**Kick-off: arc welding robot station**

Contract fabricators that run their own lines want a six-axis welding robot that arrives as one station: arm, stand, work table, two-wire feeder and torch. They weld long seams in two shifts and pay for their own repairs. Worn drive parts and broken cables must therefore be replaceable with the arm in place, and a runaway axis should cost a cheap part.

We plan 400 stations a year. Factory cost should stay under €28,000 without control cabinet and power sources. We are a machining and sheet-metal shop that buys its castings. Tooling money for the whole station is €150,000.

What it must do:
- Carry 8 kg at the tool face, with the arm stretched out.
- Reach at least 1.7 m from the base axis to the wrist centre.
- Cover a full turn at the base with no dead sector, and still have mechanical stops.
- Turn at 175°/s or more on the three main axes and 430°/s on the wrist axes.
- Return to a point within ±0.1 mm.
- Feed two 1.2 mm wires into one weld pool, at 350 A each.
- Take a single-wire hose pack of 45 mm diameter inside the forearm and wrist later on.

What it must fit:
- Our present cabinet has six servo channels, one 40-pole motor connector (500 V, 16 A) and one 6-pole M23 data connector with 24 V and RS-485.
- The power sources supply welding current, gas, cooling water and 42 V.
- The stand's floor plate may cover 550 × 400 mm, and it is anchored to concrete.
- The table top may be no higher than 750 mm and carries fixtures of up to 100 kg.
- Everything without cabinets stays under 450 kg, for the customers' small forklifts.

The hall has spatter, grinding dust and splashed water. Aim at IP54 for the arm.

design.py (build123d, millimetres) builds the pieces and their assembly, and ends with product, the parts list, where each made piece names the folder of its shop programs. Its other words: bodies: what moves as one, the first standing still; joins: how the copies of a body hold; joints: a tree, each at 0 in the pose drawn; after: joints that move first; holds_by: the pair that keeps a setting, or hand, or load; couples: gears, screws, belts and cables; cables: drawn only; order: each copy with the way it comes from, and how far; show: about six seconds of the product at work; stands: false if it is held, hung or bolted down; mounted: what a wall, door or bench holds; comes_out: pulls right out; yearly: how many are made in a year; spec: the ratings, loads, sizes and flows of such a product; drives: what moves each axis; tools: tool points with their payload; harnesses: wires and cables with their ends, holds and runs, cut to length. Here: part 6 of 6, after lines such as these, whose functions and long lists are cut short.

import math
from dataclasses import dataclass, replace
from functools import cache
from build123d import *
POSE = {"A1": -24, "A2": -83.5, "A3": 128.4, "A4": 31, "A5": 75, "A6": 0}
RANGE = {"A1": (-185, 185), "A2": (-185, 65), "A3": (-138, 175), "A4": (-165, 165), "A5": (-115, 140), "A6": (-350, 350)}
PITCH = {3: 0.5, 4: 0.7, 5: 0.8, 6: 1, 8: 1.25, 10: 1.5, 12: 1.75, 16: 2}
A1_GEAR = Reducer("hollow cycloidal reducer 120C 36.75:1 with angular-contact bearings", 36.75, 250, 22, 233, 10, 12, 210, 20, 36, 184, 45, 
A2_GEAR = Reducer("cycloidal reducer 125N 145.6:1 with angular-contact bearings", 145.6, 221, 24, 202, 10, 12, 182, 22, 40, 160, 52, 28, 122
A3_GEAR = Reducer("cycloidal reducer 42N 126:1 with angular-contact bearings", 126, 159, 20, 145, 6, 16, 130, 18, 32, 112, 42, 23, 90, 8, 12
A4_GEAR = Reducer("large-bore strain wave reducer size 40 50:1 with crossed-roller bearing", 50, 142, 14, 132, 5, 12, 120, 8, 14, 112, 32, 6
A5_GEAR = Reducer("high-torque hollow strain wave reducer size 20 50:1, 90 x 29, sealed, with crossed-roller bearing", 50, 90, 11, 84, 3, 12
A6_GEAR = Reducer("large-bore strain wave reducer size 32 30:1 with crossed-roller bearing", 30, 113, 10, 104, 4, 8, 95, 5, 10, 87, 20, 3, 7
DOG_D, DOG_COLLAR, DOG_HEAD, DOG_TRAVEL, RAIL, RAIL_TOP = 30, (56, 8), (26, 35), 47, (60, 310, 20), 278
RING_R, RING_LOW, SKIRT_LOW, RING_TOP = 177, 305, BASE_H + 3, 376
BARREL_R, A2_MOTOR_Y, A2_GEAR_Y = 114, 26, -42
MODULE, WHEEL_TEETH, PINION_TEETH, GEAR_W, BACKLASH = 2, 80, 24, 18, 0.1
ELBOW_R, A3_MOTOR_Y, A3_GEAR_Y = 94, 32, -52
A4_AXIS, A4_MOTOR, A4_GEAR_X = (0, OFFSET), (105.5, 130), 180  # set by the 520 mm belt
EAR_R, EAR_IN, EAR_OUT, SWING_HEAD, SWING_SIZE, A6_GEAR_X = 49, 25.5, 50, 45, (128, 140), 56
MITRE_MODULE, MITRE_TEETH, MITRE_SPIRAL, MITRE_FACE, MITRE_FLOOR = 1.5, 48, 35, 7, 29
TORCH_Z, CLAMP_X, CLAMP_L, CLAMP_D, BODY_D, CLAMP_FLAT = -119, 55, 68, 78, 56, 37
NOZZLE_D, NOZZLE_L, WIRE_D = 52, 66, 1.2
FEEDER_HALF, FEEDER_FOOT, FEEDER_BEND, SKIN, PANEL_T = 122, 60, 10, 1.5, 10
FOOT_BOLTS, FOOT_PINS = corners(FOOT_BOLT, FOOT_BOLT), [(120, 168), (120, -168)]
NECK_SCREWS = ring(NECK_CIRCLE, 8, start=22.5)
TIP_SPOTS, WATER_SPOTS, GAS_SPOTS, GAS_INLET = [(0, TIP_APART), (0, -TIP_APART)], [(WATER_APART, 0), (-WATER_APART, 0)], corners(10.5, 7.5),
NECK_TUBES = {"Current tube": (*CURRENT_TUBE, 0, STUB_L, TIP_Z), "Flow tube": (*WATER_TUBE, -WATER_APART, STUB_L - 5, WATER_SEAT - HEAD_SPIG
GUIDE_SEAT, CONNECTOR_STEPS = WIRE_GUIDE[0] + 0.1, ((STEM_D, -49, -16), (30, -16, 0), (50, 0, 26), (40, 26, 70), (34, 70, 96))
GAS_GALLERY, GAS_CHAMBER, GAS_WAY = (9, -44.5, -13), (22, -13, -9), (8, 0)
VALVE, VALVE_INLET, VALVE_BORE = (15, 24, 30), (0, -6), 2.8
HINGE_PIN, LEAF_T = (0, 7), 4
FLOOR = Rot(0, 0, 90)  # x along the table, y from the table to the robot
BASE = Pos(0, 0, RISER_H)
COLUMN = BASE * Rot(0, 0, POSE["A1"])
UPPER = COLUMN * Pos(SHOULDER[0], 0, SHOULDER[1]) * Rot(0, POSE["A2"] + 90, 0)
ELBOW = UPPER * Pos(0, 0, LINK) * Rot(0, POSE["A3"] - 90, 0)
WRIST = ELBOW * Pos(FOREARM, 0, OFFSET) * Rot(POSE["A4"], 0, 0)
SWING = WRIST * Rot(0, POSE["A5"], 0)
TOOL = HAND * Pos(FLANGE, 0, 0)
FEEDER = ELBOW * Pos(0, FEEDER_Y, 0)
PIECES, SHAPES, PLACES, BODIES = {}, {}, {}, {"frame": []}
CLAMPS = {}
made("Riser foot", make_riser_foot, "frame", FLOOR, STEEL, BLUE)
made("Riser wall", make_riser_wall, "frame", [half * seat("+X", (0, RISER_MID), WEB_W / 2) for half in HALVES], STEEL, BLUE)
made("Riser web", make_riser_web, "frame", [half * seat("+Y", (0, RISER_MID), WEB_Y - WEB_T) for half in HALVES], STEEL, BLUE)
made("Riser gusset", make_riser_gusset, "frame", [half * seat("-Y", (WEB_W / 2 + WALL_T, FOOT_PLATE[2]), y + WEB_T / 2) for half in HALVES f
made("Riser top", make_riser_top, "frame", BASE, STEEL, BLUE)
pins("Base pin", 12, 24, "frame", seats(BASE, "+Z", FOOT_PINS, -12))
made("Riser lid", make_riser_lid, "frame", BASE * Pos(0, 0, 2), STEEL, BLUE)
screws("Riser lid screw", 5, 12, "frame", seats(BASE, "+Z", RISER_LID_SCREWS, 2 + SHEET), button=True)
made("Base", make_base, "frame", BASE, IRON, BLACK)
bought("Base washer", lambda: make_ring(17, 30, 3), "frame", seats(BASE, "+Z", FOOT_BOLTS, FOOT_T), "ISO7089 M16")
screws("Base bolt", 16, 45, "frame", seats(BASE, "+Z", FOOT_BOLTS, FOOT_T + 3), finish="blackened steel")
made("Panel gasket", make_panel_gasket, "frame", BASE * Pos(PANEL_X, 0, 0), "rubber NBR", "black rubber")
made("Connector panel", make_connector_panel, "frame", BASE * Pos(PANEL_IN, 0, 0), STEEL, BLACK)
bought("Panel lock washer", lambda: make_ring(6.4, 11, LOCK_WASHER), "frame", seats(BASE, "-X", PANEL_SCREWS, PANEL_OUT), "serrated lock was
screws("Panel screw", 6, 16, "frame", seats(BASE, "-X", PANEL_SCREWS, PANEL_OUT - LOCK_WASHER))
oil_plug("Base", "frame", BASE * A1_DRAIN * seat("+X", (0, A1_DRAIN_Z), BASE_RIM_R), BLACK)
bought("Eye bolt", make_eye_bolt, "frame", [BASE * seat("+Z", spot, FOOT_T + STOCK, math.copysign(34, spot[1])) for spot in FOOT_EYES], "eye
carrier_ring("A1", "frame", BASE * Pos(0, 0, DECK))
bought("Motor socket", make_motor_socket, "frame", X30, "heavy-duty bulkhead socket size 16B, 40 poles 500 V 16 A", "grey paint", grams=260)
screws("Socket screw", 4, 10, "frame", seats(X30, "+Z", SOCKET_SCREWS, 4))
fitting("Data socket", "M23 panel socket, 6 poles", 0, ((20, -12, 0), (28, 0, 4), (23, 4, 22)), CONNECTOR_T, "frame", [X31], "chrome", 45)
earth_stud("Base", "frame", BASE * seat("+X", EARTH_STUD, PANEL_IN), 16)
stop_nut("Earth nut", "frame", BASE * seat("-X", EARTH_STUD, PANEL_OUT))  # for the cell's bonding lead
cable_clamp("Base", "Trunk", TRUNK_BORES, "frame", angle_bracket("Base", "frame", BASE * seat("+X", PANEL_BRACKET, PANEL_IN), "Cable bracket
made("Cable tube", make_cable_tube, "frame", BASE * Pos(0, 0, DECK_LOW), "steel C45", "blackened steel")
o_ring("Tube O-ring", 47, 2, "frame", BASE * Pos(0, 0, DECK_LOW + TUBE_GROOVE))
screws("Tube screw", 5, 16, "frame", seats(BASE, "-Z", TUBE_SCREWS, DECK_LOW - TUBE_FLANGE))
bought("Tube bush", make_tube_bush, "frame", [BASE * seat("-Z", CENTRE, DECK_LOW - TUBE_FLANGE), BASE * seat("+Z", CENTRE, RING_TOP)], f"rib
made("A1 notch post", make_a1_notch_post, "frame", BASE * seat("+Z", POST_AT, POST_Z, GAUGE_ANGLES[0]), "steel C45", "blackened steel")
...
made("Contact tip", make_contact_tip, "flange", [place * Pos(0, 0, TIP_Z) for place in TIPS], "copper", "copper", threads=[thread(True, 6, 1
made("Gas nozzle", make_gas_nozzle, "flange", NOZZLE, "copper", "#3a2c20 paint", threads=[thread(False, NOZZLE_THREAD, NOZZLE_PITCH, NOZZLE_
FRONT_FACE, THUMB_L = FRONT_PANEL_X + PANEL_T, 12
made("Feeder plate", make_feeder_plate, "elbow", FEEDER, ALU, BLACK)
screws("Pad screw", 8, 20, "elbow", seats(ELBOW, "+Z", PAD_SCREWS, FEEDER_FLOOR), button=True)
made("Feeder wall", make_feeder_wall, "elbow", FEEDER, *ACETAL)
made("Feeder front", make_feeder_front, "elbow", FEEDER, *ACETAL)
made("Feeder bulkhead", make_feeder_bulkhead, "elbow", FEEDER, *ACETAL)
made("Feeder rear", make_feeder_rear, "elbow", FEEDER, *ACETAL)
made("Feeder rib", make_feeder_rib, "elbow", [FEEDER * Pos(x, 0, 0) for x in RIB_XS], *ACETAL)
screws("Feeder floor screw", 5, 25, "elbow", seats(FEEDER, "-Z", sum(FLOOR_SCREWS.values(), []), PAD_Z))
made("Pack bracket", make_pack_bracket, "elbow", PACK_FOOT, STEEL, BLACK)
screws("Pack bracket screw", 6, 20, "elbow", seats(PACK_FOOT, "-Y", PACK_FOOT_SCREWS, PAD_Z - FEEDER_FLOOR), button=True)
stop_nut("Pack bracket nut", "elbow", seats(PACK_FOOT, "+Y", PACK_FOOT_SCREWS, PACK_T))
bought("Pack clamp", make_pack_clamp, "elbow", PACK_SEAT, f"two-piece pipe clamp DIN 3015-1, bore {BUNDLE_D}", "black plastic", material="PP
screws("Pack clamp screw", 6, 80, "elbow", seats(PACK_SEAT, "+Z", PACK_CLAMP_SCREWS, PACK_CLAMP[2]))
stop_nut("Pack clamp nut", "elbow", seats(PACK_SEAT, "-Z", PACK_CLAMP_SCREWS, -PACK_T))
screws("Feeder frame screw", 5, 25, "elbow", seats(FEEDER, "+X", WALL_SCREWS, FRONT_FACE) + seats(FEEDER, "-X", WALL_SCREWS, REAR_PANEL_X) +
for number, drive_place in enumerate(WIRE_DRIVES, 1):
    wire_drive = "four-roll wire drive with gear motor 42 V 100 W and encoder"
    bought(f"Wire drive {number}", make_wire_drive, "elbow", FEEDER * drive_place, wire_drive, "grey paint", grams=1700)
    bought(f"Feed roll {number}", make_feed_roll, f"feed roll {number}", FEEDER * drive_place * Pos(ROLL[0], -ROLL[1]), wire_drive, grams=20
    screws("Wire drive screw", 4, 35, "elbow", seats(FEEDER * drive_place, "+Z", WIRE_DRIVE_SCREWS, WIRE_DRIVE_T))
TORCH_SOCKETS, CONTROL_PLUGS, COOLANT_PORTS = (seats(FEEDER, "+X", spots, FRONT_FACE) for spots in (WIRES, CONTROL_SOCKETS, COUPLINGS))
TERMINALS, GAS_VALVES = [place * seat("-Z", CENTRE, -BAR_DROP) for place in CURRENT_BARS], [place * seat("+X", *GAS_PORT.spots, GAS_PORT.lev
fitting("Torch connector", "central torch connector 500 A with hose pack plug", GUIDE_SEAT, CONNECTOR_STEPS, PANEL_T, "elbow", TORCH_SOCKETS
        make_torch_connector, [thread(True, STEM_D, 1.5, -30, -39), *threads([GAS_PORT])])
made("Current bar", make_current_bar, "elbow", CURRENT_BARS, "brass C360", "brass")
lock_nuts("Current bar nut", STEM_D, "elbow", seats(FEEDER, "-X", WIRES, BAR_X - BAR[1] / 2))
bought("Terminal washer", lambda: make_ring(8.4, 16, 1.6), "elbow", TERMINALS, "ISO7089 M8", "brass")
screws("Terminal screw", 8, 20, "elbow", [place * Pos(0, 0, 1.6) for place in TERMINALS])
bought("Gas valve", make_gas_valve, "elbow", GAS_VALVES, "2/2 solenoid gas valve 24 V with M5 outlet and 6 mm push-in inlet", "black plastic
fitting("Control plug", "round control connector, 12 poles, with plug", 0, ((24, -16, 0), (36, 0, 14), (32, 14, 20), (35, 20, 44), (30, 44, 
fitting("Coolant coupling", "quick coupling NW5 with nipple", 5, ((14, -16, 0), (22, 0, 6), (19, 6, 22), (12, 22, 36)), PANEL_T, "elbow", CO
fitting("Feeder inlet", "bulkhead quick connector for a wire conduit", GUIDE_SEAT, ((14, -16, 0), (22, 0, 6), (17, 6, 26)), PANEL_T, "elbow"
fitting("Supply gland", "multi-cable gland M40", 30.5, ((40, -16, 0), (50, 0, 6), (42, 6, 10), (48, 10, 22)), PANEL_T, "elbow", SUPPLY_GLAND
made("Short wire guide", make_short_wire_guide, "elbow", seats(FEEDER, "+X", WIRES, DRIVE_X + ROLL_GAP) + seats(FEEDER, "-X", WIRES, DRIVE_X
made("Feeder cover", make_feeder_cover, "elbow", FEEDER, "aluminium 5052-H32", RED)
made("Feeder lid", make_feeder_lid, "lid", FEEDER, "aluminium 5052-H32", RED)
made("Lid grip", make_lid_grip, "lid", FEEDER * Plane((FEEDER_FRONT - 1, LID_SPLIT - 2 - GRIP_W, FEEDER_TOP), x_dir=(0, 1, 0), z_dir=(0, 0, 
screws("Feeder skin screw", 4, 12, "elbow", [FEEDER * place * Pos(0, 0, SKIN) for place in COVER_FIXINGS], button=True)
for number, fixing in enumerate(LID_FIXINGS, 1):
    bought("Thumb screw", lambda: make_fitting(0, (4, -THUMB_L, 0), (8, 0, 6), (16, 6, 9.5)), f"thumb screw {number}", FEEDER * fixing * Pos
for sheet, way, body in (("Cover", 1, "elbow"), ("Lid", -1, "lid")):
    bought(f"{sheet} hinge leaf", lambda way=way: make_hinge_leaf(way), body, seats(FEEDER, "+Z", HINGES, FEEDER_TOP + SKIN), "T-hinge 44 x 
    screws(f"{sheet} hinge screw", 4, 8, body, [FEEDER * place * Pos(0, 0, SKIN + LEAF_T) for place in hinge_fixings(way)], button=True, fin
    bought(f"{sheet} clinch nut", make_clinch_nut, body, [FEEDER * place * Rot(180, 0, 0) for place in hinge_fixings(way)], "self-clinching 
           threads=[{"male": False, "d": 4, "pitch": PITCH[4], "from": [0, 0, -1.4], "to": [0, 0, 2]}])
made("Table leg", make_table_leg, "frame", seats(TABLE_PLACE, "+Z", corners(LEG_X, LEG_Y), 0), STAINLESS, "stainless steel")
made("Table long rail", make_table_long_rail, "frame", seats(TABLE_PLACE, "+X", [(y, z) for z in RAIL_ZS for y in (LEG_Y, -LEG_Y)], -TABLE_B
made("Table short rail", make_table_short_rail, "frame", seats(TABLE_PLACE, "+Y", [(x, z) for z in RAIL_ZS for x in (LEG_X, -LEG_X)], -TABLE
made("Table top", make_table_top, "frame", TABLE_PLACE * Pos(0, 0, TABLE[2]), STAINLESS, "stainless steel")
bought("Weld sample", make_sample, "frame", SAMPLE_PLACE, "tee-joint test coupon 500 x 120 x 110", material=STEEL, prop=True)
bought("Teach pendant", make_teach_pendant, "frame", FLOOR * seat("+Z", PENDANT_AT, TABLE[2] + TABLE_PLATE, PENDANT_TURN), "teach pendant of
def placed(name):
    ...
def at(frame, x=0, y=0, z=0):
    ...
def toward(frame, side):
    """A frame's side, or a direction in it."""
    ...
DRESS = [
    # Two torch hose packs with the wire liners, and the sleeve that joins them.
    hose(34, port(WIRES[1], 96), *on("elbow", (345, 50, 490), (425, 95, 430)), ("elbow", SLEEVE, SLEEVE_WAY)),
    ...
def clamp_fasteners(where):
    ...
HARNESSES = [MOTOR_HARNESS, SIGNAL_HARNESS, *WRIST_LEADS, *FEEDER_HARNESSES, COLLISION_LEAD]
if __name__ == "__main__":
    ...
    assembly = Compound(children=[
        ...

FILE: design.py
        *placed("A3 stop post"),  # A3 stop post
        *placed("Stop post pin"),  # Stop post pin
        *placed("Stop post screw"),  # Stop post screw
        *placed("A3 buffer"),  # A3 buffer
        *placed("Housing oil plug"),  # Housing oil plug
        *placed("Link oil plug"),  # Link oil plug
        *placed("A4 gauge holder"),  # A4 gauge holder
        *placed("Gauge holder screw"),  # Gauge holder screw
        *placed("A4 mastering cartridge"),  # A4 mastering cartridge
        *placed("Housing grommet"),  # Housing grommet
        *placed("Elbow bracket washer"),  # Elbow bracket washer
        *placed("Elbow bracket screw"),  # Elbow bracket screw
        *placed("Elbow clamp screw"),  # Elbow clamp screw
        *placed("Elbow clamp nut"),  # Elbow clamp nut
        *placed("A4 reducer case"),  # A4 reducer case
        *placed("A4 reducer output"),  # A4 reducer output
        *placed("A4 reducer input"),  # A4 reducer input
        *placed("A4 case screw"),  # A4 case screw
        *placed("A4 output screw"),  # A4 output screw
        *placed("A4 output O-ring"),  # A4 output O-ring
        *placed("A4 hollow shaft"),  # A4 hollow shaft
        *placed("A4 drive plate"),  # A4 drive plate
        *placed("Drive plate pin"),  # Drive plate pin
        *placed("Drive plate lock washer"),  # Drive plate lock washer
        *placed("Drive plate screw"),  # Drive plate screw
        *placed("A4 shaft bearing outer ring"),  # A4 shaft bearing outer ring
        *placed("A4 shaft bearing inner ring"),  # A4 shaft bearing inner ring
        *placed("A4 motor stator"),  # A4 motor stator
        *placed("A4 motor brake"),  # A4 motor brake
        *placed("A4 motor resolver"),  # A4 motor resolver
        *placed("A4 motor rotor"),  # A4 motor rotor
        *placed("A4 motor washer"),  # A4 motor washer
        *placed("A4 motor screw"),  # A4 motor screw
        *placed("A4 motor pulley"),  # A4 motor pulley
        *placed("End washer"),  # End washer
        *placed("End screw"),  # End screw
        *placed("A4 belt"),  # A4 belt
        *placed("A4 pulley"),  # A4 pulley
        *placed("A4 pulley screw"),  # A4 pulley screw
        *placed("Rear cover"),  # Rear cover
        *placed("Rear cover screw"),  # Rear cover screw
        *placed("Coupling bracket"),  # Coupling bracket
        *placed("Rear bracket washer"),  # Rear bracket washer
        *placed("Rear bracket screw"),  # Rear bracket screw
        *placed("Wrist coupling"),  # Wrist coupling
        *placed("Wrist coupling nut"),  # Wrist coupling nut
        *placed("Lead duct"),  # Lead duct
        *placed("Duct keeper"),  # Duct keeper
        *placed("Keeper screw"),  # Keeper screw
        *placed("Wrist guide tube"),  # Wrist guide tube
        *placed("A4 seal"),  # A4 seal
        *placed("A4 output flange"),  # A4 output flange
        *placed("A4 input seal"),  # A4 input seal
        *placed("A4 bore seal"),  # A4 bore seal
        *placed("A4 oil plug"),  # A4 oil plug
        *placed("Wrist body"),  # Wrist body
        *placed("Wrist screw"),  # Wrist screw
        *placed("Guide bush"),  # Guide bush
        *placed("Type plate"),  # Type plate
        *placed("Plate rivet"),  # Plate rivet
        *placed("Wrist earth lock washer"),  # Wrist earth lock washer
        *placed("Wrist earth stud"),  # Wrist earth stud
        *placed("Wrist blanking plug"),  # Wrist blanking plug
        *placed("A5 motor stator"),  # A5 motor stator
        *placed("A5 motor brake"),  # A5 motor brake
        *placed("A5 motor resolver"),  # A5 motor resolver
        *placed("A5 motor rotor"),  # A5 motor rotor
        *placed("A5 motor washer"),  # A5 motor washer
        *placed("A5 motor screw"),  # A5 motor screw
        *placed("A5 motor pulley"),  # A5 motor pulley
        *placed("A5 belt"),  # A5 belt
        *placed("A6 motor stator"),  # A6 motor stator
        *placed("A6 motor brake"),  # A6 motor brake
        *placed("A6 motor resolver"),  # A6 motor resolver
        *placed("A6 motor rotor"),  # A6 motor rotor
        *placed("A6 motor washer"),  # A6 motor washer
        *placed("A6 motor screw"),  # A6 motor screw
        *placed("A6 motor pulley"),  # A6 motor pulley
        *placed("A6 belt"),  # A6 belt
        *placed("A5 pulley"),  # A5 pulley
        *placed("A5 pulley screw"),  # A5 pulley screw
        *placed("Cover gasket"),  # Cover gasket
        *placed("Belt cover"),  # Belt cover
        *placed("Belt cover screw"),  # Belt cover screw
        *placed("Support cheek"),  # Support cheek
        *placed("A5 mastering cartridge"),  # A5 mastering cartridge
        *placed("Cheek pin"),  # Cheek pin
        *placed("Cheek diamond pin"),  # Cheek diamond pin
        *placed("Cheek screw"),  # Cheek screw
        *placed("A5 support bearing outer ring"),  # A5 support bearing outer ring
        *placed("A5 support bearing inner ring"),  # A5 support bearing inner ring
        *placed("Swing housing"),  # Swing housing
        *placed("A6 mastering cartridge"),  # A6 mastering cartridge
        *placed("Swing oil plug"),  # Swing oil plug
        *placed("A5 reducer case"),  # A5 reducer case
        *placed("A5 reducer output"),  # A5 reducer output
        *placed("A5 reducer input"),  # A5 reducer input
        *placed("A5 case screw"),  # A5 case screw
        *placed("A5 output screw"),  # A5 output screw
        *placed("A5 O-ring"),  # A5 O-ring
        *placed("A6 shaft"),  # A6 shaft
        *placed("Mitre pinion bearing outer ring"),  # Mitre pinion bearing outer ring
        *placed("Mitre pinion bearing inner ring"),  # Mitre pinion bearing inner ring
        *placed("A6 shaft bearing outer ring"),  # A6 shaft bearing outer ring
        *placed("A6 shaft bearing inner ring"),  # A6 shaft bearing inner ring
        *placed("A6 shaft wave washer"),  # A6 shaft wave washer
        *placed("A6 shaft seal"),  # A6 shaft seal
        *placed("A6 pulley"),  # A6 pulley
        *placed("Mitre pinion"),  # Mitre pinion
        *placed("Mitre wheel"),  # Mitre wheel
        *placed("Mitre wheel bearing outer ring"),  # Mitre wheel bearing outer ring
        *placed("Mitre wheel bearing inner ring"),  # Mitre wheel bearing inner ring
        *placed("Wheel bearing ring"),  # Wheel bearing ring
        *placed("Mitre pinion shim"),  # Mitre pinion shim
        *placed("Mitre wheel shim"),  # Mitre wheel shim
        *placed("A6 reducer case"),  # A6 reducer case
        *placed("A6 reducer output"),  # A6 reducer output
        *placed("A6 reducer input"),  # A6 reducer input
        *placed("A6 case screw"),  # A6 case screw
        *placed("A6 output screw"),  # A6 output screw
        *placed("A6 output O-ring"),  # A6 output O-ring
        *placed("A6 seal"),  # A6 seal
        *placed("A6 tube seal"),  # A6 tube seal
        *placed("Tool flange"),  # Tool flange
        *placed("A6 guide tube"),  # A6 guide tube
        *placed("Tool pin"),  # Tool pin
        *placed("Insulating flange"),  # Insulating flange
        *placed("Tool screw"),  # Tool screw
        *placed("Collision mount"),  # Collision mount
        *placed("Mount screw"),  # Mount screw
        *placed("Mount pin"),  # Mount pin
        *placed("Holder pin"),  # Holder pin
        *placed("Torch holder"),  # Torch holder
        *placed("Holder screw"),  # Holder screw
        *placed("Torch clamp"),  # Torch clamp
        *placed("Clamp foot screw"),  # Clamp foot screw
        *placed("Clamp foot pin"),  # Clamp foot pin
        *placed("Body key pin"),  # Body key pin
        *placed("Clamp cap"),  # Clamp cap
        *placed("Pinch screw"),  # Pinch screw
        *placed("Torch body"),  # Torch body
        *placed("Torch neck"),  # Torch neck
        *placed("Neck plug"),  # Neck plug
        *placed("Neck key pin"),  # Neck key pin
        *placed("Flow tube"),  # Flow tube
        *placed("Return tube"),  # Return tube
        *placed("Current tube"),  # Current tube
        *placed("Torch head"),  # Torch head
        *placed("Water jacket"),  # Water jacket
        *placed("Tip insulator"),  # Tip insulator
        *placed("Gas diffuser"),  # Gas diffuser
        *placed("Contact tip"),  # Contact tip
        *placed("Gas nozzle"),  # Gas nozzle
        *placed("Feeder plate"),  # Feeder plate
        *placed("Pad screw"),  # Pad screw
        *placed("Feeder wall"),  # Feeder wall
        *placed("Feeder front"),  # Feeder front
        *placed("Feeder bulkhead"),  # Feeder bulkhead
        *placed("Feeder rear"),  # Feeder rear
        *placed("Feeder rib"),  # Feeder rib
        *placed("Feeder floor screw"),  # Feeder floor screw
        *placed("Pack bracket"),  # Pack bracket
        *placed("Pack bracket screw"),  # Pack bracket screw
        *placed("Pack bracket nut"),  # Pack bracket nut
        *placed("Pack clamp"),  # Pack clamp
        *placed("Pack clamp screw"),  # Pack clamp screw
        *placed("Pack clamp nut"),  # Pack clamp nut
        *placed("Feeder frame screw"),  # Feeder frame screw
        *placed("Wire drive 1"),  # Wire drive 1
        *placed("Feed roll 1"),  # Feed roll 1
        *placed("Wire drive screw"),  # Wire drive screw
        *placed("Wire drive 2"),  # Wire drive 2
        *placed("Feed roll 2"),  # Feed roll 2
        *placed("Torch connector"),  # Torch connector
        *placed("Torch connector nut"),  # Torch connector nut
        *placed("Current bar"),  # Current bar
        *placed("Current bar nut"),  # Current bar nut
        *placed("Terminal washer"),  # Terminal washer
        *placed("Terminal screw"),  # Terminal screw
        *placed("Gas valve"),  # Gas valve
        *placed("Control plug"),  # Control plug
        *placed("Control plug nut"),  # Control plug nut
        *placed("Coolant coupling"),  # Coolant coupling
        *placed("Coolant coupling nut"),  # Coolant coupling nut
        *placed("Feeder inlet"),  # Feeder inlet
        *placed("Feeder inlet nut"),  # Feeder inlet nut
        *placed("Supply gland"),  # Supply gland
        *placed("Supply gland nut"),  # Supply gland nut
        *placed("Short wire guide"),  # Short wire guide
        *placed("Feeder cover"),  # Feeder cover
        *placed("Feeder lid"),  # Feeder lid
        *placed("Lid grip"),  # Lid grip
        *placed("Feeder skin screw"),  # Feeder skin screw
        *placed("Thumb screw"),  # Thumb screw
        *placed("Cover hinge leaf"),  # Cover hinge leaf
        *placed("Cover hinge screw"),  # Cover hinge screw
        *placed("Cover clinch nut"),  # Cover clinch nut
        *placed("Lid hinge leaf"),  # Lid hinge leaf
        *placed("Lid hinge screw"),  # Lid hinge screw
        *placed("Lid clinch nut"),  # Lid clinch nut
        *placed("Table leg"),  # Table leg
        *placed("Table long rail"),  # Table long rail
        *placed("Table short rail"),  # Table short rail
        *placed("Table top"),  # Table top
        *placed("Weld sample"),  # Weld sample
        *placed("Teach pendant"),  # Teach pendant
    ])


# ---------------------------------------------------------------- how it moves and goes together

def copies(*names):
    """All copies of a piece, or the one copy that is named."""
    return [copy for name in names for copy in ([f"{name}-{k + 1}" for k in range(len(PLACES[name]))] if name in PLACES else [name])]


def put(names, frame, side, travel=120, **how):
    return {"put": copies(*([names] if isinstance(names, str) else names)), "from": toward(frame, side), "travel": travel, **how}


def fasten(*names, travel=50):
    """Screws, washers and fittings come along their own axes."""
    steps = []
    for name in names:
        ways = {}
        for copy in copies(name):
            piece, _, number = copy.rpartition("-")
            way = toward(PLACES[piece][int(number) - 1], "+Z")
            ways.setdefault(tuple(round(v, 3) for v in way), {"put": [], "from": way, "travel": travel})["put"].append(copy)
        steps += ways.values()
    return steps


def group(name, steps, frame, side, travel=200, **how):
    return [{"group": name, "steps": steps}, put("@" + name, frame, side, travel, **how)]


def first(*names):
    return {"put": copies(*names)}


def stretched(name):
    return {"put": copies(name), "in_place": "opened"}


def motor_of(axis):
    return [f"{axis} motor {part}" for part in ("stator", "brake", "resolver", "rotor")]


def reducer_of(axis):
    return [f"{axis} reducer {part}" for part in ("case", "output", "input")]


def rings_of(name, number=1):
    return [f"{name} outer ring-{number}", f"{name} inner ring-{number}"]


def clamped(where):
    return fasten(CLAMPS[where][0], *clamp_fasteners(where)[:-1])


def closed(*wheres):
    return [step for where in wheres for name in clamp_fasteners(where)[-1:] for step in fasten(name, travel=12 if "nut" in name else 50)]

def threaded_in(name, centre, angle):
    """A bent tube goes into the neck's mouth straight end first, and is swung home."""
    return put(name, TORCH_NECK * Rot(0, -angle, 0), "+X", 220, turn={"at": at(TORCH_NECK, centre[0], 0, centre[1]), "axis": toward(TORCH_NECK, "-Y"), "angle": angle})


def pulley_steps(axis):
    return group(f"{axis} driven pulley", [first(f"{axis} pulley"), *fasten(f"{axis} pulley screw", travel=15)], PLACES[f"{axis} pulley"][0], "+Z", 50)


RISER_STEPS = [first("Riser foot"), *[put(name, FLOOR, "+Z", 400) for name in ("Riser wall", "Riser web", "Riser gusset", "Riser top")], *fasten("Base pin", "Riser lid", "Riser lid screw")]
BASE_STEPS = [
    first("Base"), *fasten("A1 notch post", "A1 carrier O-ring", "Base oil plug", "Eye bolt-1", "Eye bolt-2", travel=110),
    *group("A1 stop", [first("A1 stop rail"), put("A1 buffer", BASE, "+Z", 30), *fasten("A1 stop dog", "Dog washer", "Dog screw")], BASE, "-X"), *fasten("Rail sleeve", "Rail washer", "Rail screw", travel=80),
]
TURNTABLE_STEPS = [
    first("Rotating column"), put("A1 seal", COLUMN, "-Z"),
    *group("A1 gearing", [first(*reducer_of("A1")), stretched("A1 O-ring"), *fasten("A1 wheel", "Wheel screw")], COLUMN, "-Z"), *fasten("A1 case screw"),
    *group("base", BASE_STEPS, BASE, "-Z"), *fasten("A1 output screw"),
    *group("tube", [first("Cable tube"), stretched("Tube O-ring")], BASE, "-Z", 400), *fasten("Tube screw", "Tube bush"),
]
PANEL_STEPS = [first("Connector panel"), *fasten("Motor socket", "Socket screw", "Data socket", "Data socket nut", "Base earth lock washer", "Base earth stud", "Earth nut"),
               *fasten("Cable bracket", "Base bracket washer", "Base bracket screw"), *clamped("Base"), *closed("Base")]
BOX_STEPS = [first("Converter box"), *fasten("Box gland"), *fasten("Box gland nut", travel=20), *fasten("Converter board", "Board screw")]
LINK_STEPS = [first("Link arm"), *fasten("A2 carrier O-ring", "A3 carrier O-ring", "Link blanking plug", "Link earth lock washer", CLAMPS["Link"][0], "A2 mastering cartridge", "A3 mastering cartridge", travel=90)]
ELBOW_STEPS = [
    first("Arm housing"), put("A3 seal", ELBOW, "+Y", 200),
    *group("A3 gearing", [first(*reducer_of("A3")), stretched("A3 O-ring")], ELBOW, "-Y"), *fasten("A3 case screw"),
    *fasten("Stop post pin"), put("A3 stop post", ELBOW, "-Y"), *fasten("Stop post screw"), *fasten("A3 buffer", travel=20), *fasten("Housing oil plug"),
    put(motor_of("A3"), ELBOW, "+Y", 200), *fasten("A3 motor screw"),
    put("A4 input seal", ELBOW, "+X"), *fasten("A4 oil plug", travel=20),
    *group("A4 gearing", [first(*reducer_of("A4")), put("A4 hollow shaft", ELBOW, "-X"), put("A4 bore seal", ELBOW, "+X"), stretched("A4 output O-ring")], ELBOW, "+X", 250), *fasten("A4 case screw"),
    put("A4 seal", ELBOW, "+X"), put("A4 output flange", ELBOW, "+X"), *fasten("A4 output screw"),
    put("A4 gauge holder", ELBOW, "+X"), *fasten("Gauge holder screw", "A4 mastering cartridge", "Drive plate pin"),
    *fasten("Tie mount-2", "Tie mount-3"), *group("elbow clamp", [first("Angle bracket-4"), *clamped("Elbow")], ELBOW, "+X", 90), *fasten("Elbow bracket washer", "Elbow bracket screw"),
]
A4_DRIVE_STEPS = [
    *group("A4 drive", [first("A4 drive plate"), put(motor_of("A4"), ELBOW, "+X"), *fasten("A4 motor washer", "A4 motor screw")], ELBOW, "-X", 280),
    *fasten("Drive plate lock washer", "Drive plate screw"), put(rings_of("A4 shaft bearing"), ELBOW, "-X"), *fasten("A4 motor pulley", "End washer-1", "End screw-1"), *pulley_steps("A4"), {"put": copies("A4 belt"), "in_place": "wound"},
    put("Rear cover", ELBOW, "-X", 160), *fasten("Rear cover screw"),
    put("Coupling bracket", ELBOW, "-X", 90), *fasten("Rear bracket washer", "Rear bracket screw"), *fasten("Wrist coupling", "Wrist coupling nut", travel=20),
]
# The wrist's leads go in with their plugs on, clipped into the duct, before the guide tube. Nothing here is bonded, so all comes out again for a belt change.
LEAD_STEPS = [put("Lead duct", ELBOW, "-X", 300), put("Wrist guide tube", ELBOW, "-X", 850), put("Duct keeper", ELBOW, "-Y", 60), *fasten("Keeper screw")]
A5_GEAR_STEPS = [
    first(*reducer_of("A5")), stretched("A5 O-ring"), put("A6 shaft seal", SWING, "-Y"),
    *group("A6 shaft", [first("A6 shaft"), put(rings_of("Mitre pinion bearing"), SWING, "-Y"), *fasten("Mitre pinion shim"), put("Mitre pinion", SWING, "-Y"), *fasten("End washer-4", "End screw-4")], SWING, "-Y"),
    *fasten("A6 shaft wave washer"), put(rings_of("A6 shaft bearing"), SWING, "+Y"),
]
A6_GEAR_STEPS = [
    first(*reducer_of("A6")), stretched("A6 output O-ring"), put("Wheel bearing ring", SWING, "-X"),
    *group("mitre wheel", [first("Mitre wheel"), put("Mitre wheel shim", SWING, "+X"), put(rings_of("Mitre wheel bearing"), SWING, "+X")], SWING, "-X"),
]
MITRE_LEAD = round(math.pi * (MITRE_MODULE * MITRE_TEETH * math.sqrt(2) - MITRE_FACE) / math.tan(math.radians(MITRE_SPIRAL)))  # spiral teeth turn as they mesh
SWING_STEPS = [
    first("Swing housing"), *fasten("Swing oil plug"), put("A6 guide tube", SWING, "+X"), *group("A5 gearing", A5_GEAR_STEPS, SWING, "+Y"), *fasten("A5 case screw"),
    *group("A6 gearing", A6_GEAR_STEPS, SWING, "+X", 70, lead=MITRE_LEAD, at=at(SWING)), *fasten("A6 case screw"), put("A6 tube seal", SWING, "+X"), put("A6 seal", SWING, "+X"),
    *group("tool flange", [first("Tool flange"), *fasten("Tool pin")], SWING, "+X", 120), *fasten("A6 output screw", "A6 mastering cartridge"),
    put(rings_of("A5 support bearing"), SWING, "-Y"),
]
# Each wrist motor's screws stay slack until its belt is on and tuned; the key reaches them beside the pulley.
WRIST_STEPS = [
    first("Wrist body"), *fasten("Guide bush", "Cheek pin", "Cheek diamond pin"), put("Type plate", WRIST, "+Y"), *fasten("Plate rivet"), put(motor_of("A5"), WRIST, "-Y", 200), put(motor_of("A6"), WRIST, "-Y", 200),
    *fasten("Wrist blanking plug", "A5 motor washer", "A5 motor screw", "A6 motor washer", "A6 motor screw"),
    *group("swing", SWING_STEPS, WRIST, "-Y"), *fasten("A5 output screw"),
    *fasten("A5 motor pulley", "End washer-2", "End screw-2"), *pulley_steps("A5"), {"put": copies("A5 belt"), "in_place": "wound"},
    *fasten("A6 motor pulley", "End washer-3", "End screw-3", "A6 pulley", "End washer-5", "End screw-5"), {"put": copies("A6 belt"), "in_place": "wound"},
    put("Cover gasket", WRIST, "+Y"), put("Belt cover", WRIST, "+Y"), *fasten("Belt cover screw"),
]
NECK_STEPS = [
    first("Torch neck"), threaded_in("Flow tube", (0, 260), 17), threaded_in("Return tube", (80, 280), 26), threaded_in("Current tube", (50, 280), 30),
    *group("head", [first("Torch head"), *fasten("Water jacket")], TORCH_HEAD, "+Z", 80), put("Neck plug", TORCH, "-X", 50), *fasten("Neck key pin"),
    *fasten("Tip insulator", "Gas diffuser", "Contact tip", "Gas nozzle", travel=80),
]
HOLDER_STEPS = [first("Torch holder"), *fasten("Clamp foot pin"), *group("clamp", [first("Torch clamp"), *fasten("Body key pin")], TORCH, "-Z", 40), *fasten("Clamp foot screw", travel=110)]
TORCH_STEPS = [
    *group("insulator", [first("Insulating flange"), *fasten("Mount pin")], TOOL, "+X", 70), *fasten("Tool screw", travel=70),
    *group("collision mount", [first("Collision mount"), *fasten("Holder pin")], TOOL, "+X", 70), *fasten("Mount screw", travel=70),
    *group("holder", HOLDER_STEPS, TOOL, "+X"), *fasten("Holder screw", travel=70),
    put("Torch body", TORCH, "-Z"), put("Clamp cap", TORCH, "-Z"), *fasten("Pinch screw", travel=35), *group("torch neck", NECK_STEPS, TORCH, "+X"),
]

FEEDER_STEPS = [
    first("Feeder wall"), *[put([f"Wire drive {k}", f"Feed roll {k}"], FEEDER, "-Y", 150) for k in (1, 2)], *fasten("Wire drive screw"),
    *group("feeder front", [first("Feeder front"), *fasten(*[name + part for name in ("Torch connector", "Control plug", "Coolant coupling") for part in ("", " nut")]),
                            put("Current bar", FEEDER, "-X"), *fasten("Current bar nut", "Gas valve", "Terminal washer"), put(["Short wire guide-1", "Short wire guide-2"], FEEDER, "-X")], FEEDER, "+X"),
    *group("feeder rear", [first("Feeder rear"), *fasten("Supply gland", "Supply gland nut")], FEEDER, "-X"),
    *group("feeder bulkhead", [first("Feeder bulkhead"), *fasten("Feeder inlet", "Feeder inlet nut"), put(["Short wire guide-3", "Short wire guide-4"], FEEDER, "+X")], FEEDER, "-Y"), *fasten("Feeder frame screw"),
    put("Feeder plate", FEEDER, "-Z"), put("Feeder rib", FEEDER, "+Y"), *fasten("Feeder floor screw"),
    put("Pack bracket", FEEDER, "-Z"), *fasten("Pack bracket screw", "Pack bracket nut", "Pack clamp", "Pack clamp screw", "Pack clamp nut", travel=90),
]
HOOD_STEPS = [
    *group("feeder cover", [first("Feeder cover"), *fasten("Cover clinch nut")], FEEDER, "+Y"), *group("feeder lid", [first("Feeder lid"), put("Lid grip", FEEDER, "+X", 30), *fasten("Lid clinch nut")], FEEDER, "-Y"),
    *fasten("Feeder skin screw", "Thumb screw", travel=20), *[put([f"Cover hinge leaf-{k}", f"Lid hinge leaf-{k}"], FEEDER, "+Z", 20) for k in (1, 2)], *fasten("Cover hinge screw", "Lid hinge screw", travel=20),
]
TABLE_STEPS = [first("Table leg"), *[put(name, FLOOR, "+Z", 700) for name in copies("Table long rail", "Table short rail", "Table top")]]
ORDER = [
    *RISER_STEPS, *group("turntable", TURNTABLE_STEPS, BASE, "+Z"),
    *[{"put": [copy], "path": [Vector(0, 0, 60), Vector(toward(BASE, (0, y, 0))) * 120]} for name in ("Base washer", "Base bolt") for copy, (_, y) in zip(copies(name), FOOT_BOLTS)],
    put("Panel gasket", BASE, "-X"),
    *fasten("Column oil plug", "A1 mastering cartridge", "Eye bolt-3", "Tie mount-1", "Angle bracket-1", "Column bracket washer", "Column bracket screw", travel=30),
    *clamped("Column"), *clamped("Shoulder"),
    *group("A1 motor", [first(*motor_of("A1")), put("A1 pinion", COLUMN, "-Z"), *fasten("Pinion washer", "Pinion screw")], COLUMN, "+Z", 350), *fasten("A1 motor screw"),
    put("A2 seal", COLUMN, "+Y", 200), *group("A2 gearing", [first(*reducer_of("A2")), stretched("A2 O-ring")], COLUMN, "-Y", 250), *fasten("A2 case screw"), *fasten("A2 buffer", travel=20),
    put(motor_of("A2"), COLUMN, "+Y", 250), *fasten("A2 motor screw", "Angle bracket-2", "Angle bracket-3", "Box bracket washer", "Box bracket screw"),
    *group("converter", BOX_STEPS, COLUMN, "+Y"), *fasten("Box washer", "Box screw"), *fasten("Box nut", travel=15),
    *group("link", LINK_STEPS, UPPER, "-Y"), *fasten("A2 output screw", travel=130),
    *group("elbow", ELBOW_STEPS, ELBOW, "+Y"), *fasten("A3 output screw", "Link oil plug", travel=130),
    *fasten("A2 cover", "A2 cover screw", "A3 cover", "A3 cover screw", "Link grommet"),
    *group("wrist", WRIST_STEPS, WRIST, "+X"),
    *[{"put": [copy], "path": [Vector(toward(WRIST, "+X")) * 40, Vector(toward(WRIST, (0, *spot))) * 150]} for copy, spot in zip(copies("Wrist screw"), NECK_SCREWS)],
    *fasten("Wrist earth lock washer", "Wrist earth stud", "Link earth stud", travel=160), *group("connector panel", PANEL_STEPS, BASE, "-X"), *fasten("Panel lock washer", "Panel screw"),
    *A4_DRIVE_STEPS, *fasten("Housing grommet", travel=15), *LEAD_STEPS, *closed("Column", "Shoulder", "Link", "Elbow"),
    put("Link hatch", UPPER, "-Y"), *fasten("Hatch screw"), put("Support cheek", WRIST, "-Y"), *fasten("Cheek screw", "A5 mastering cartridge"),
    put("Converter gasket", COLUMN, "+Y"), put("Converter lid", COLUMN, "+Y"), *fasten("Converter lid screw"),
    *TORCH_STEPS, *group("feeder", FEEDER_STEPS, FEEDER, "+Z"), *fasten("Pad screw", "Terminal screw"),
    *HOOD_STEPS, *group("table", TABLE_STEPS, FLOOR, "-Y", 800), put("Weld sample", FLOOR, "+X", 700), put("Teach pendant", FLOOR, "-X", 600),
]


def hinge(name, on_body, moves, frame, side):
    joint = {"name": name, "type": "hinge", "on": on_body, "moves": moves, "at": at(frame), "axis": toward(frame, side)}
    return joint | ({"range": [round(end - POSE[name], 1) for end in RANGE[name]]} if name in RANGE else {})


def spinning(name, on_body, piece, number=1):
    return hinge(name, on_body, name, PLACES[piece][number - 1], "+Z")


def geared(axis, ratio, moved="output"):
    return {"follows": f"{axis} input", "drive": axis, "ratio": ratio, "between": [f"{axis} reducer input-1", f"{axis} reducer {moved}-1"], "unit": True}


def belted(axis, drive):
    return {"follows": f"{axis} rotor", "drive": drive, "between": [f"{axis} motor pulley-1", f"{axis} pulley-1"], "belt": f"{axis} belt-1"}


def joins(kind, *pairs):
    return [[a, b, kind] for these, other in pairs for a, b in zip(copies(these), copies(other) * len(copies(these)))]


THUMB_TURNS, LID_OPEN = round(360 * (THUMB_L - SKIN) / PITCH[4]), 185
# Rated and peak N m at the joint: the motor through its gearing at 75 to 80%, or less where the reducer sets the limit. Speeds in degrees a second.
RATINGS = {"A1": (880, 2450, 200), "A2": (1045, 3000, 175), "A3": (400, 1020, 190), "A4": (66, 190, 430), "A5": (33, 73, 430), "A6": (27, 69, 630)}
WELD = [((13.7, 37.7, -23.7, -36.5, 44.2, 1.6), 0, 1.1), ((13.5, 38.6, -21.0, -36.8, 40.7, 1.7), 0, 0.4), ((22.1, 37.5, -19.1, -27.3, 39.9, 5.9), 900, 1.1), ((30.8, 37.9, -19.8, -17.8, 39.6, 10.2), 1800, 1.1),
        ((30, 25, -30, -16, 30, 12), 1800, 0.6), ((10, 5, -15, 25, -95, 70), 1800, 1), ((0, 0, 0, 0, 0, 0), 1800, 0.9)]
SHOW = [{"move": dict(zip(POSE, angles)) | {"feed roll 1": -fed, "feed roll 2": -fed}, "seconds": seconds, "steady": k in (2, 3)} for k, (angles, fed, seconds) in enumerate(WELD)]

product = {
    "name": "Six-axis arc welding robot with tandem torch",
    "yearly": 400,
    "pieces": PIECES,
    "bodies": BODIES,
    "joins": [
        # MAG fillet welds on the riser, TIG on the table and the feeder's lid.
        *joins("weld", ("Riser wall", "Riser foot"), ("Riser web", "Riser foot"), ("Riser web", "Riser wall"), ("Riser gusset", "Riser foot"), ("Riser wall", "Riser top"), ("Riser gusset", "Riser top"),
               ("Table leg", "Table top"), ("Lid grip", "Feeder lid")),
        *[[f"Riser gusset-{k + 1}", f"Riser wall-{k // 2 + 1}", "weld"] for k in range(4)],
        *[[f"Table {rail} rail-{k + 1}", f"Table leg-{leg}", "weld"] for rail, legs in (("long", ((1, 2), (3, 4))), ("short", ((1, 4), (2, 3)))) for k in range(4) for leg in legs[k % 2]],
        *joins("rests", ("Weld sample", "Table top"), ("Teach pendant", "Table top")),
        *joins("press", ("Base pin", "Riser top"), ("A1 notch post", "Base"), ("Rail sleeve", "Base"), ("Stop post pin", "Arm housing"), ("Drive plate pin", "Arm housing"), ("Tool pin", "Tool flange"),
               ("Cheek pin", "Wrist body"), ("Cheek diamond pin", "Wrist body"),
               ("A1 seal", "Rotating column"), ("A2 seal", "Rotating column"), ("A3 seal", "Arm housing"), ("A4 seal", "Arm housing"), ("A6 seal", "Swing housing"), ("A6 tube seal", "A6 reducer output"),
               ("Mount pin", "Insulating flange"), ("Holder pin", "Collision mount"), ("Clamp foot pin", "Torch holder"), ("Body key pin", "Torch clamp"), ("Neck key pin", "Torch neck"),
               ("A4 shaft bearing inner ring", "A4 hollow shaft"), ("A5 support bearing inner ring", "Swing housing"), ("Mitre wheel bearing inner ring", "Mitre wheel"),
               ("A4 input seal", "Arm housing"), ("A4 bore seal", "A4 reducer output"), ("A6 shaft seal", "A5 reducer input"), ("Guide bush", "Wrist body"), ("Plate rivet", "Wrist body"),
               ("Cover clinch nut", "Feeder cover"), ("Lid clinch nut", "Feeder lid"),
               ("Link blanking plug", "Link arm"), ("Wrist blanking plug", "Wrist body"), ("Tube bush", "Cable tube")),
        # Retaining compound holds the tubes, and what sits in a wave generator, which a press fit would distort.
        # Screws without a stop nut are set with thread locker, and motor flanges, drive plate, cheek and riser lid with flange sealant; these are not listed
        *joins("glue", ("A6 guide tube", "Swing housing"), ("A4 hollow shaft", "A4 reducer input"), ("A4 shaft bearing outer ring", "A4 drive plate"), ("Mitre wheel", "A6 reducer input"),
               *zip(copies("Short wire guide"), copies("Torch connector", "Feeder inlet")),
               ("A1 buffer", "A1 stop rail"), ("A2 buffer", "Rotating column"), ("A3 buffer", "A3 stop post")),
        # The torch's water ways are silver-soldered and leak-tested. Then the plug is potted in, and insulators and diffuser are set in ceramic cement.
        *joins("solder", *[(name, "Torch head") for name in ("Water jacket", "Flow tube", "Return tube", "Torch neck")]),
        *joins("glue", *[(name, "Neck plug") for name in ("Torch neck", *NECK_TUBES)], ("Tip insulator", "Torch head"), ("Tip insulator", "Gas diffuser"),
               *[(f"Tip insulator-{k}", f"Current tube-{k}") for k in (1, 2)]),
        *joins("clamp", ("Torch clamp", "Torch body"), ("Clamp cap", "Torch body"), ("Torch body", "Torch neck")),  # the body's collet and its nut are drawn as one with it
    ],
    "joints": [
        hinge("A1", "frame", "column", COLUMN * Pos(0, 0, RING_LOW), "+Z"),
        hinge("A2", "column", "link", UPPER * Pos(0, A2_GEAR_Y, 0), "+Y"),
        hinge("A3", "link", "elbow", ELBOW * Pos(0, A3_GEAR_Y, 0), "+Y"),
        hinge("A4", "elbow", "wrist", ELBOW * Pos(A4_GEAR_X, *A4_AXIS), "+X"),
        hinge("A5", "wrist", "swing", WRIST, "+Y"),
        hinge("A6", "swing", "flange", SWING * Pos(A6_GEAR_X, 0, 0), "+X"),
        spinning("A1 input", "column", "A1 reducer input"), spinning("A4 input", "elbow", "A4 reducer input"),
        spinning("A5 input", "wrist", "A5 reducer input"), spinning("A6 input", "swing", "A6 reducer input"), spinning("A6 shaft", "swing", "A6 shaft"),
        *[spinning(f"{axis} rotor", body, f"{axis} motor rotor") for axis, body in zip(RANGE, ("column", "column", "elbow", "elbow", "wrist", "wrist"))],
        *[spinning(f"feed roll {k}", "elbow", f"Feed roll {k}") for k in (1, 2)],
        hinge("stop dog", "frame", "stop dog", DOG, "+Y") | {"type": "slide", "range": [-DOG_TRAVEL, DOG_TRAVEL]},
        *[spinning(f"thumb screw {k}", "elbow", "Thumb screw", k) | {"type": "screw", "pitch": PITCH[4], "range": [0, THUMB_TURNS], "comes_out": True} for k in (1, 2)],
        hinge("lid", "elbow", "lid", PLACES["Lid hinge leaf"][0] * Pos(0, *HINGE_PIN), "-X")
        | {"range": [0, LID_OPEN], "after": {f"thumb screw {k}": THUMB_TURNS for k in (1, 2)}, "holds_by": ["Thumb screw-1", "Feeder lid-1"]},
    ],
    "couples": [
        geared("A1", -A1_GEAR.ratio), geared("A2", A2_GEAR.ratio) | {"follows": "A2 rotor"}, geared("A3", -A3_GEAR.ratio) | {"follows": "A3 rotor"},
        geared("A4", A4_GEAR.ratio), geared("A5", -A5_GEAR.ratio - 1, "case"), geared("A6", A6_GEAR.ratio),
        {"follows": "A1 rotor", "drive": "A1 input", "ratio": -WHEEL_TEETH / PINION_TEETH, "between": ["A1 pinion-1", "A1 wheel-1"]},
        {"follows": "A6 shaft", "drive": "A6 input", "ratio": 1, "between": ["Mitre pinion-1", "Mitre wheel-1"]},
        belted("A4", "A4 input"), belted("A5", "A5 input"), belted("A6", "A6 shaft"),
    ],
    "drives": [
        *[{"joint": axis, "by": [f"{axis} motor stator-1", f"{axis} motor rotor-1"], "rated": rated, "peak": peak, "speed": speed, "brake": True} | ({"with": "A5"} if axis == "A6" else {})
          for axis, (rated, peak, speed) in RATINGS.items()],
        *[{"joint": f"feed roll {k}", "by": [f"Wire drive {k}-1", f"Feed roll {k}-1"], "rated": 2.5, "peak": 5, "speed": 1900} for k in (1, 2)],
    ],
    "tools": [{"on": "Tool flange-1", "at": at(TOOL), "payload_kg": 8}],
    "harnesses": HARNESSES,
    # Rails, all from the cabinets:
    # - 400 V three-phase from six amplifiers through X30 and the motor harness: A1 and A2 5.5 A (16 peak), A3 3 A, A4 to A6 1.2 A each.
    # - 24 V for the six brakes, 3 A in all, through X30. The stop circuit cuts amplifiers and brake supply on two channels.
    # - 24 V, 0.3 A and the serial link through X31 to the converter board, which excites and reads the resolvers through the signal harness.
    # - Welding current, gas, coolant, 42 V for the wire drives and 24 V for the gas valves, wire buffers and collision switch come with the hose packs.
    #   Each 350 A circuit runs through its feeder harness, current bar, torch connector, hose pack, current tube and contact tip; its return lead goes from the work to the power source.
    # - Earth: X30 to studs in connector panel, link arm and wrist, and to each motor's frame, which bonds the casting that it is screwed to.
    #   Serrated washers bond the base to the panel and the drive plate to its housing; the base's bare foot bonds the riser. The cable screens go through the board's screws to its box. The torch is insulated from earth.
    "cables": DRESS,
    "order": ORDER,
    "show": SHOW,
    "stands": False,
    "mounted": ["Riser foot-1", *copies("Table leg")],  # the riser is anchored; the table only stands on the floor
    "spec": {
        "grams": 384000,
        "flows": [*[{"of": "argon", "bar": 0.2, "in": at(valve, *VALVE_INLET, VALVE[2] - 2), "out": at(socket, *GAS_WAY, CONNECTOR_STEPS[-1][2] - 2), "bore": 2.5} for valve, socket in zip(GAS_VALVES, TORCH_SOCKETS)],
                  {"of": "argon", "bar": 0.05, "in": at(TORCH_BODY, *GAS_INLET, CLAMP_X - 12), "out": at(NOZZLE, z=NOZZLE_L - 3), "bore": 2.5},
                  {"of": "water", "bar": 3, "in": at(TORCH_BODY, *WATER_SPOTS[0], CLAMP_X - 12), "out": at(TORCH_BODY, *WATER_SPOTS[1], CLAMP_X - 12), "bore": 2.5}],
    },
}
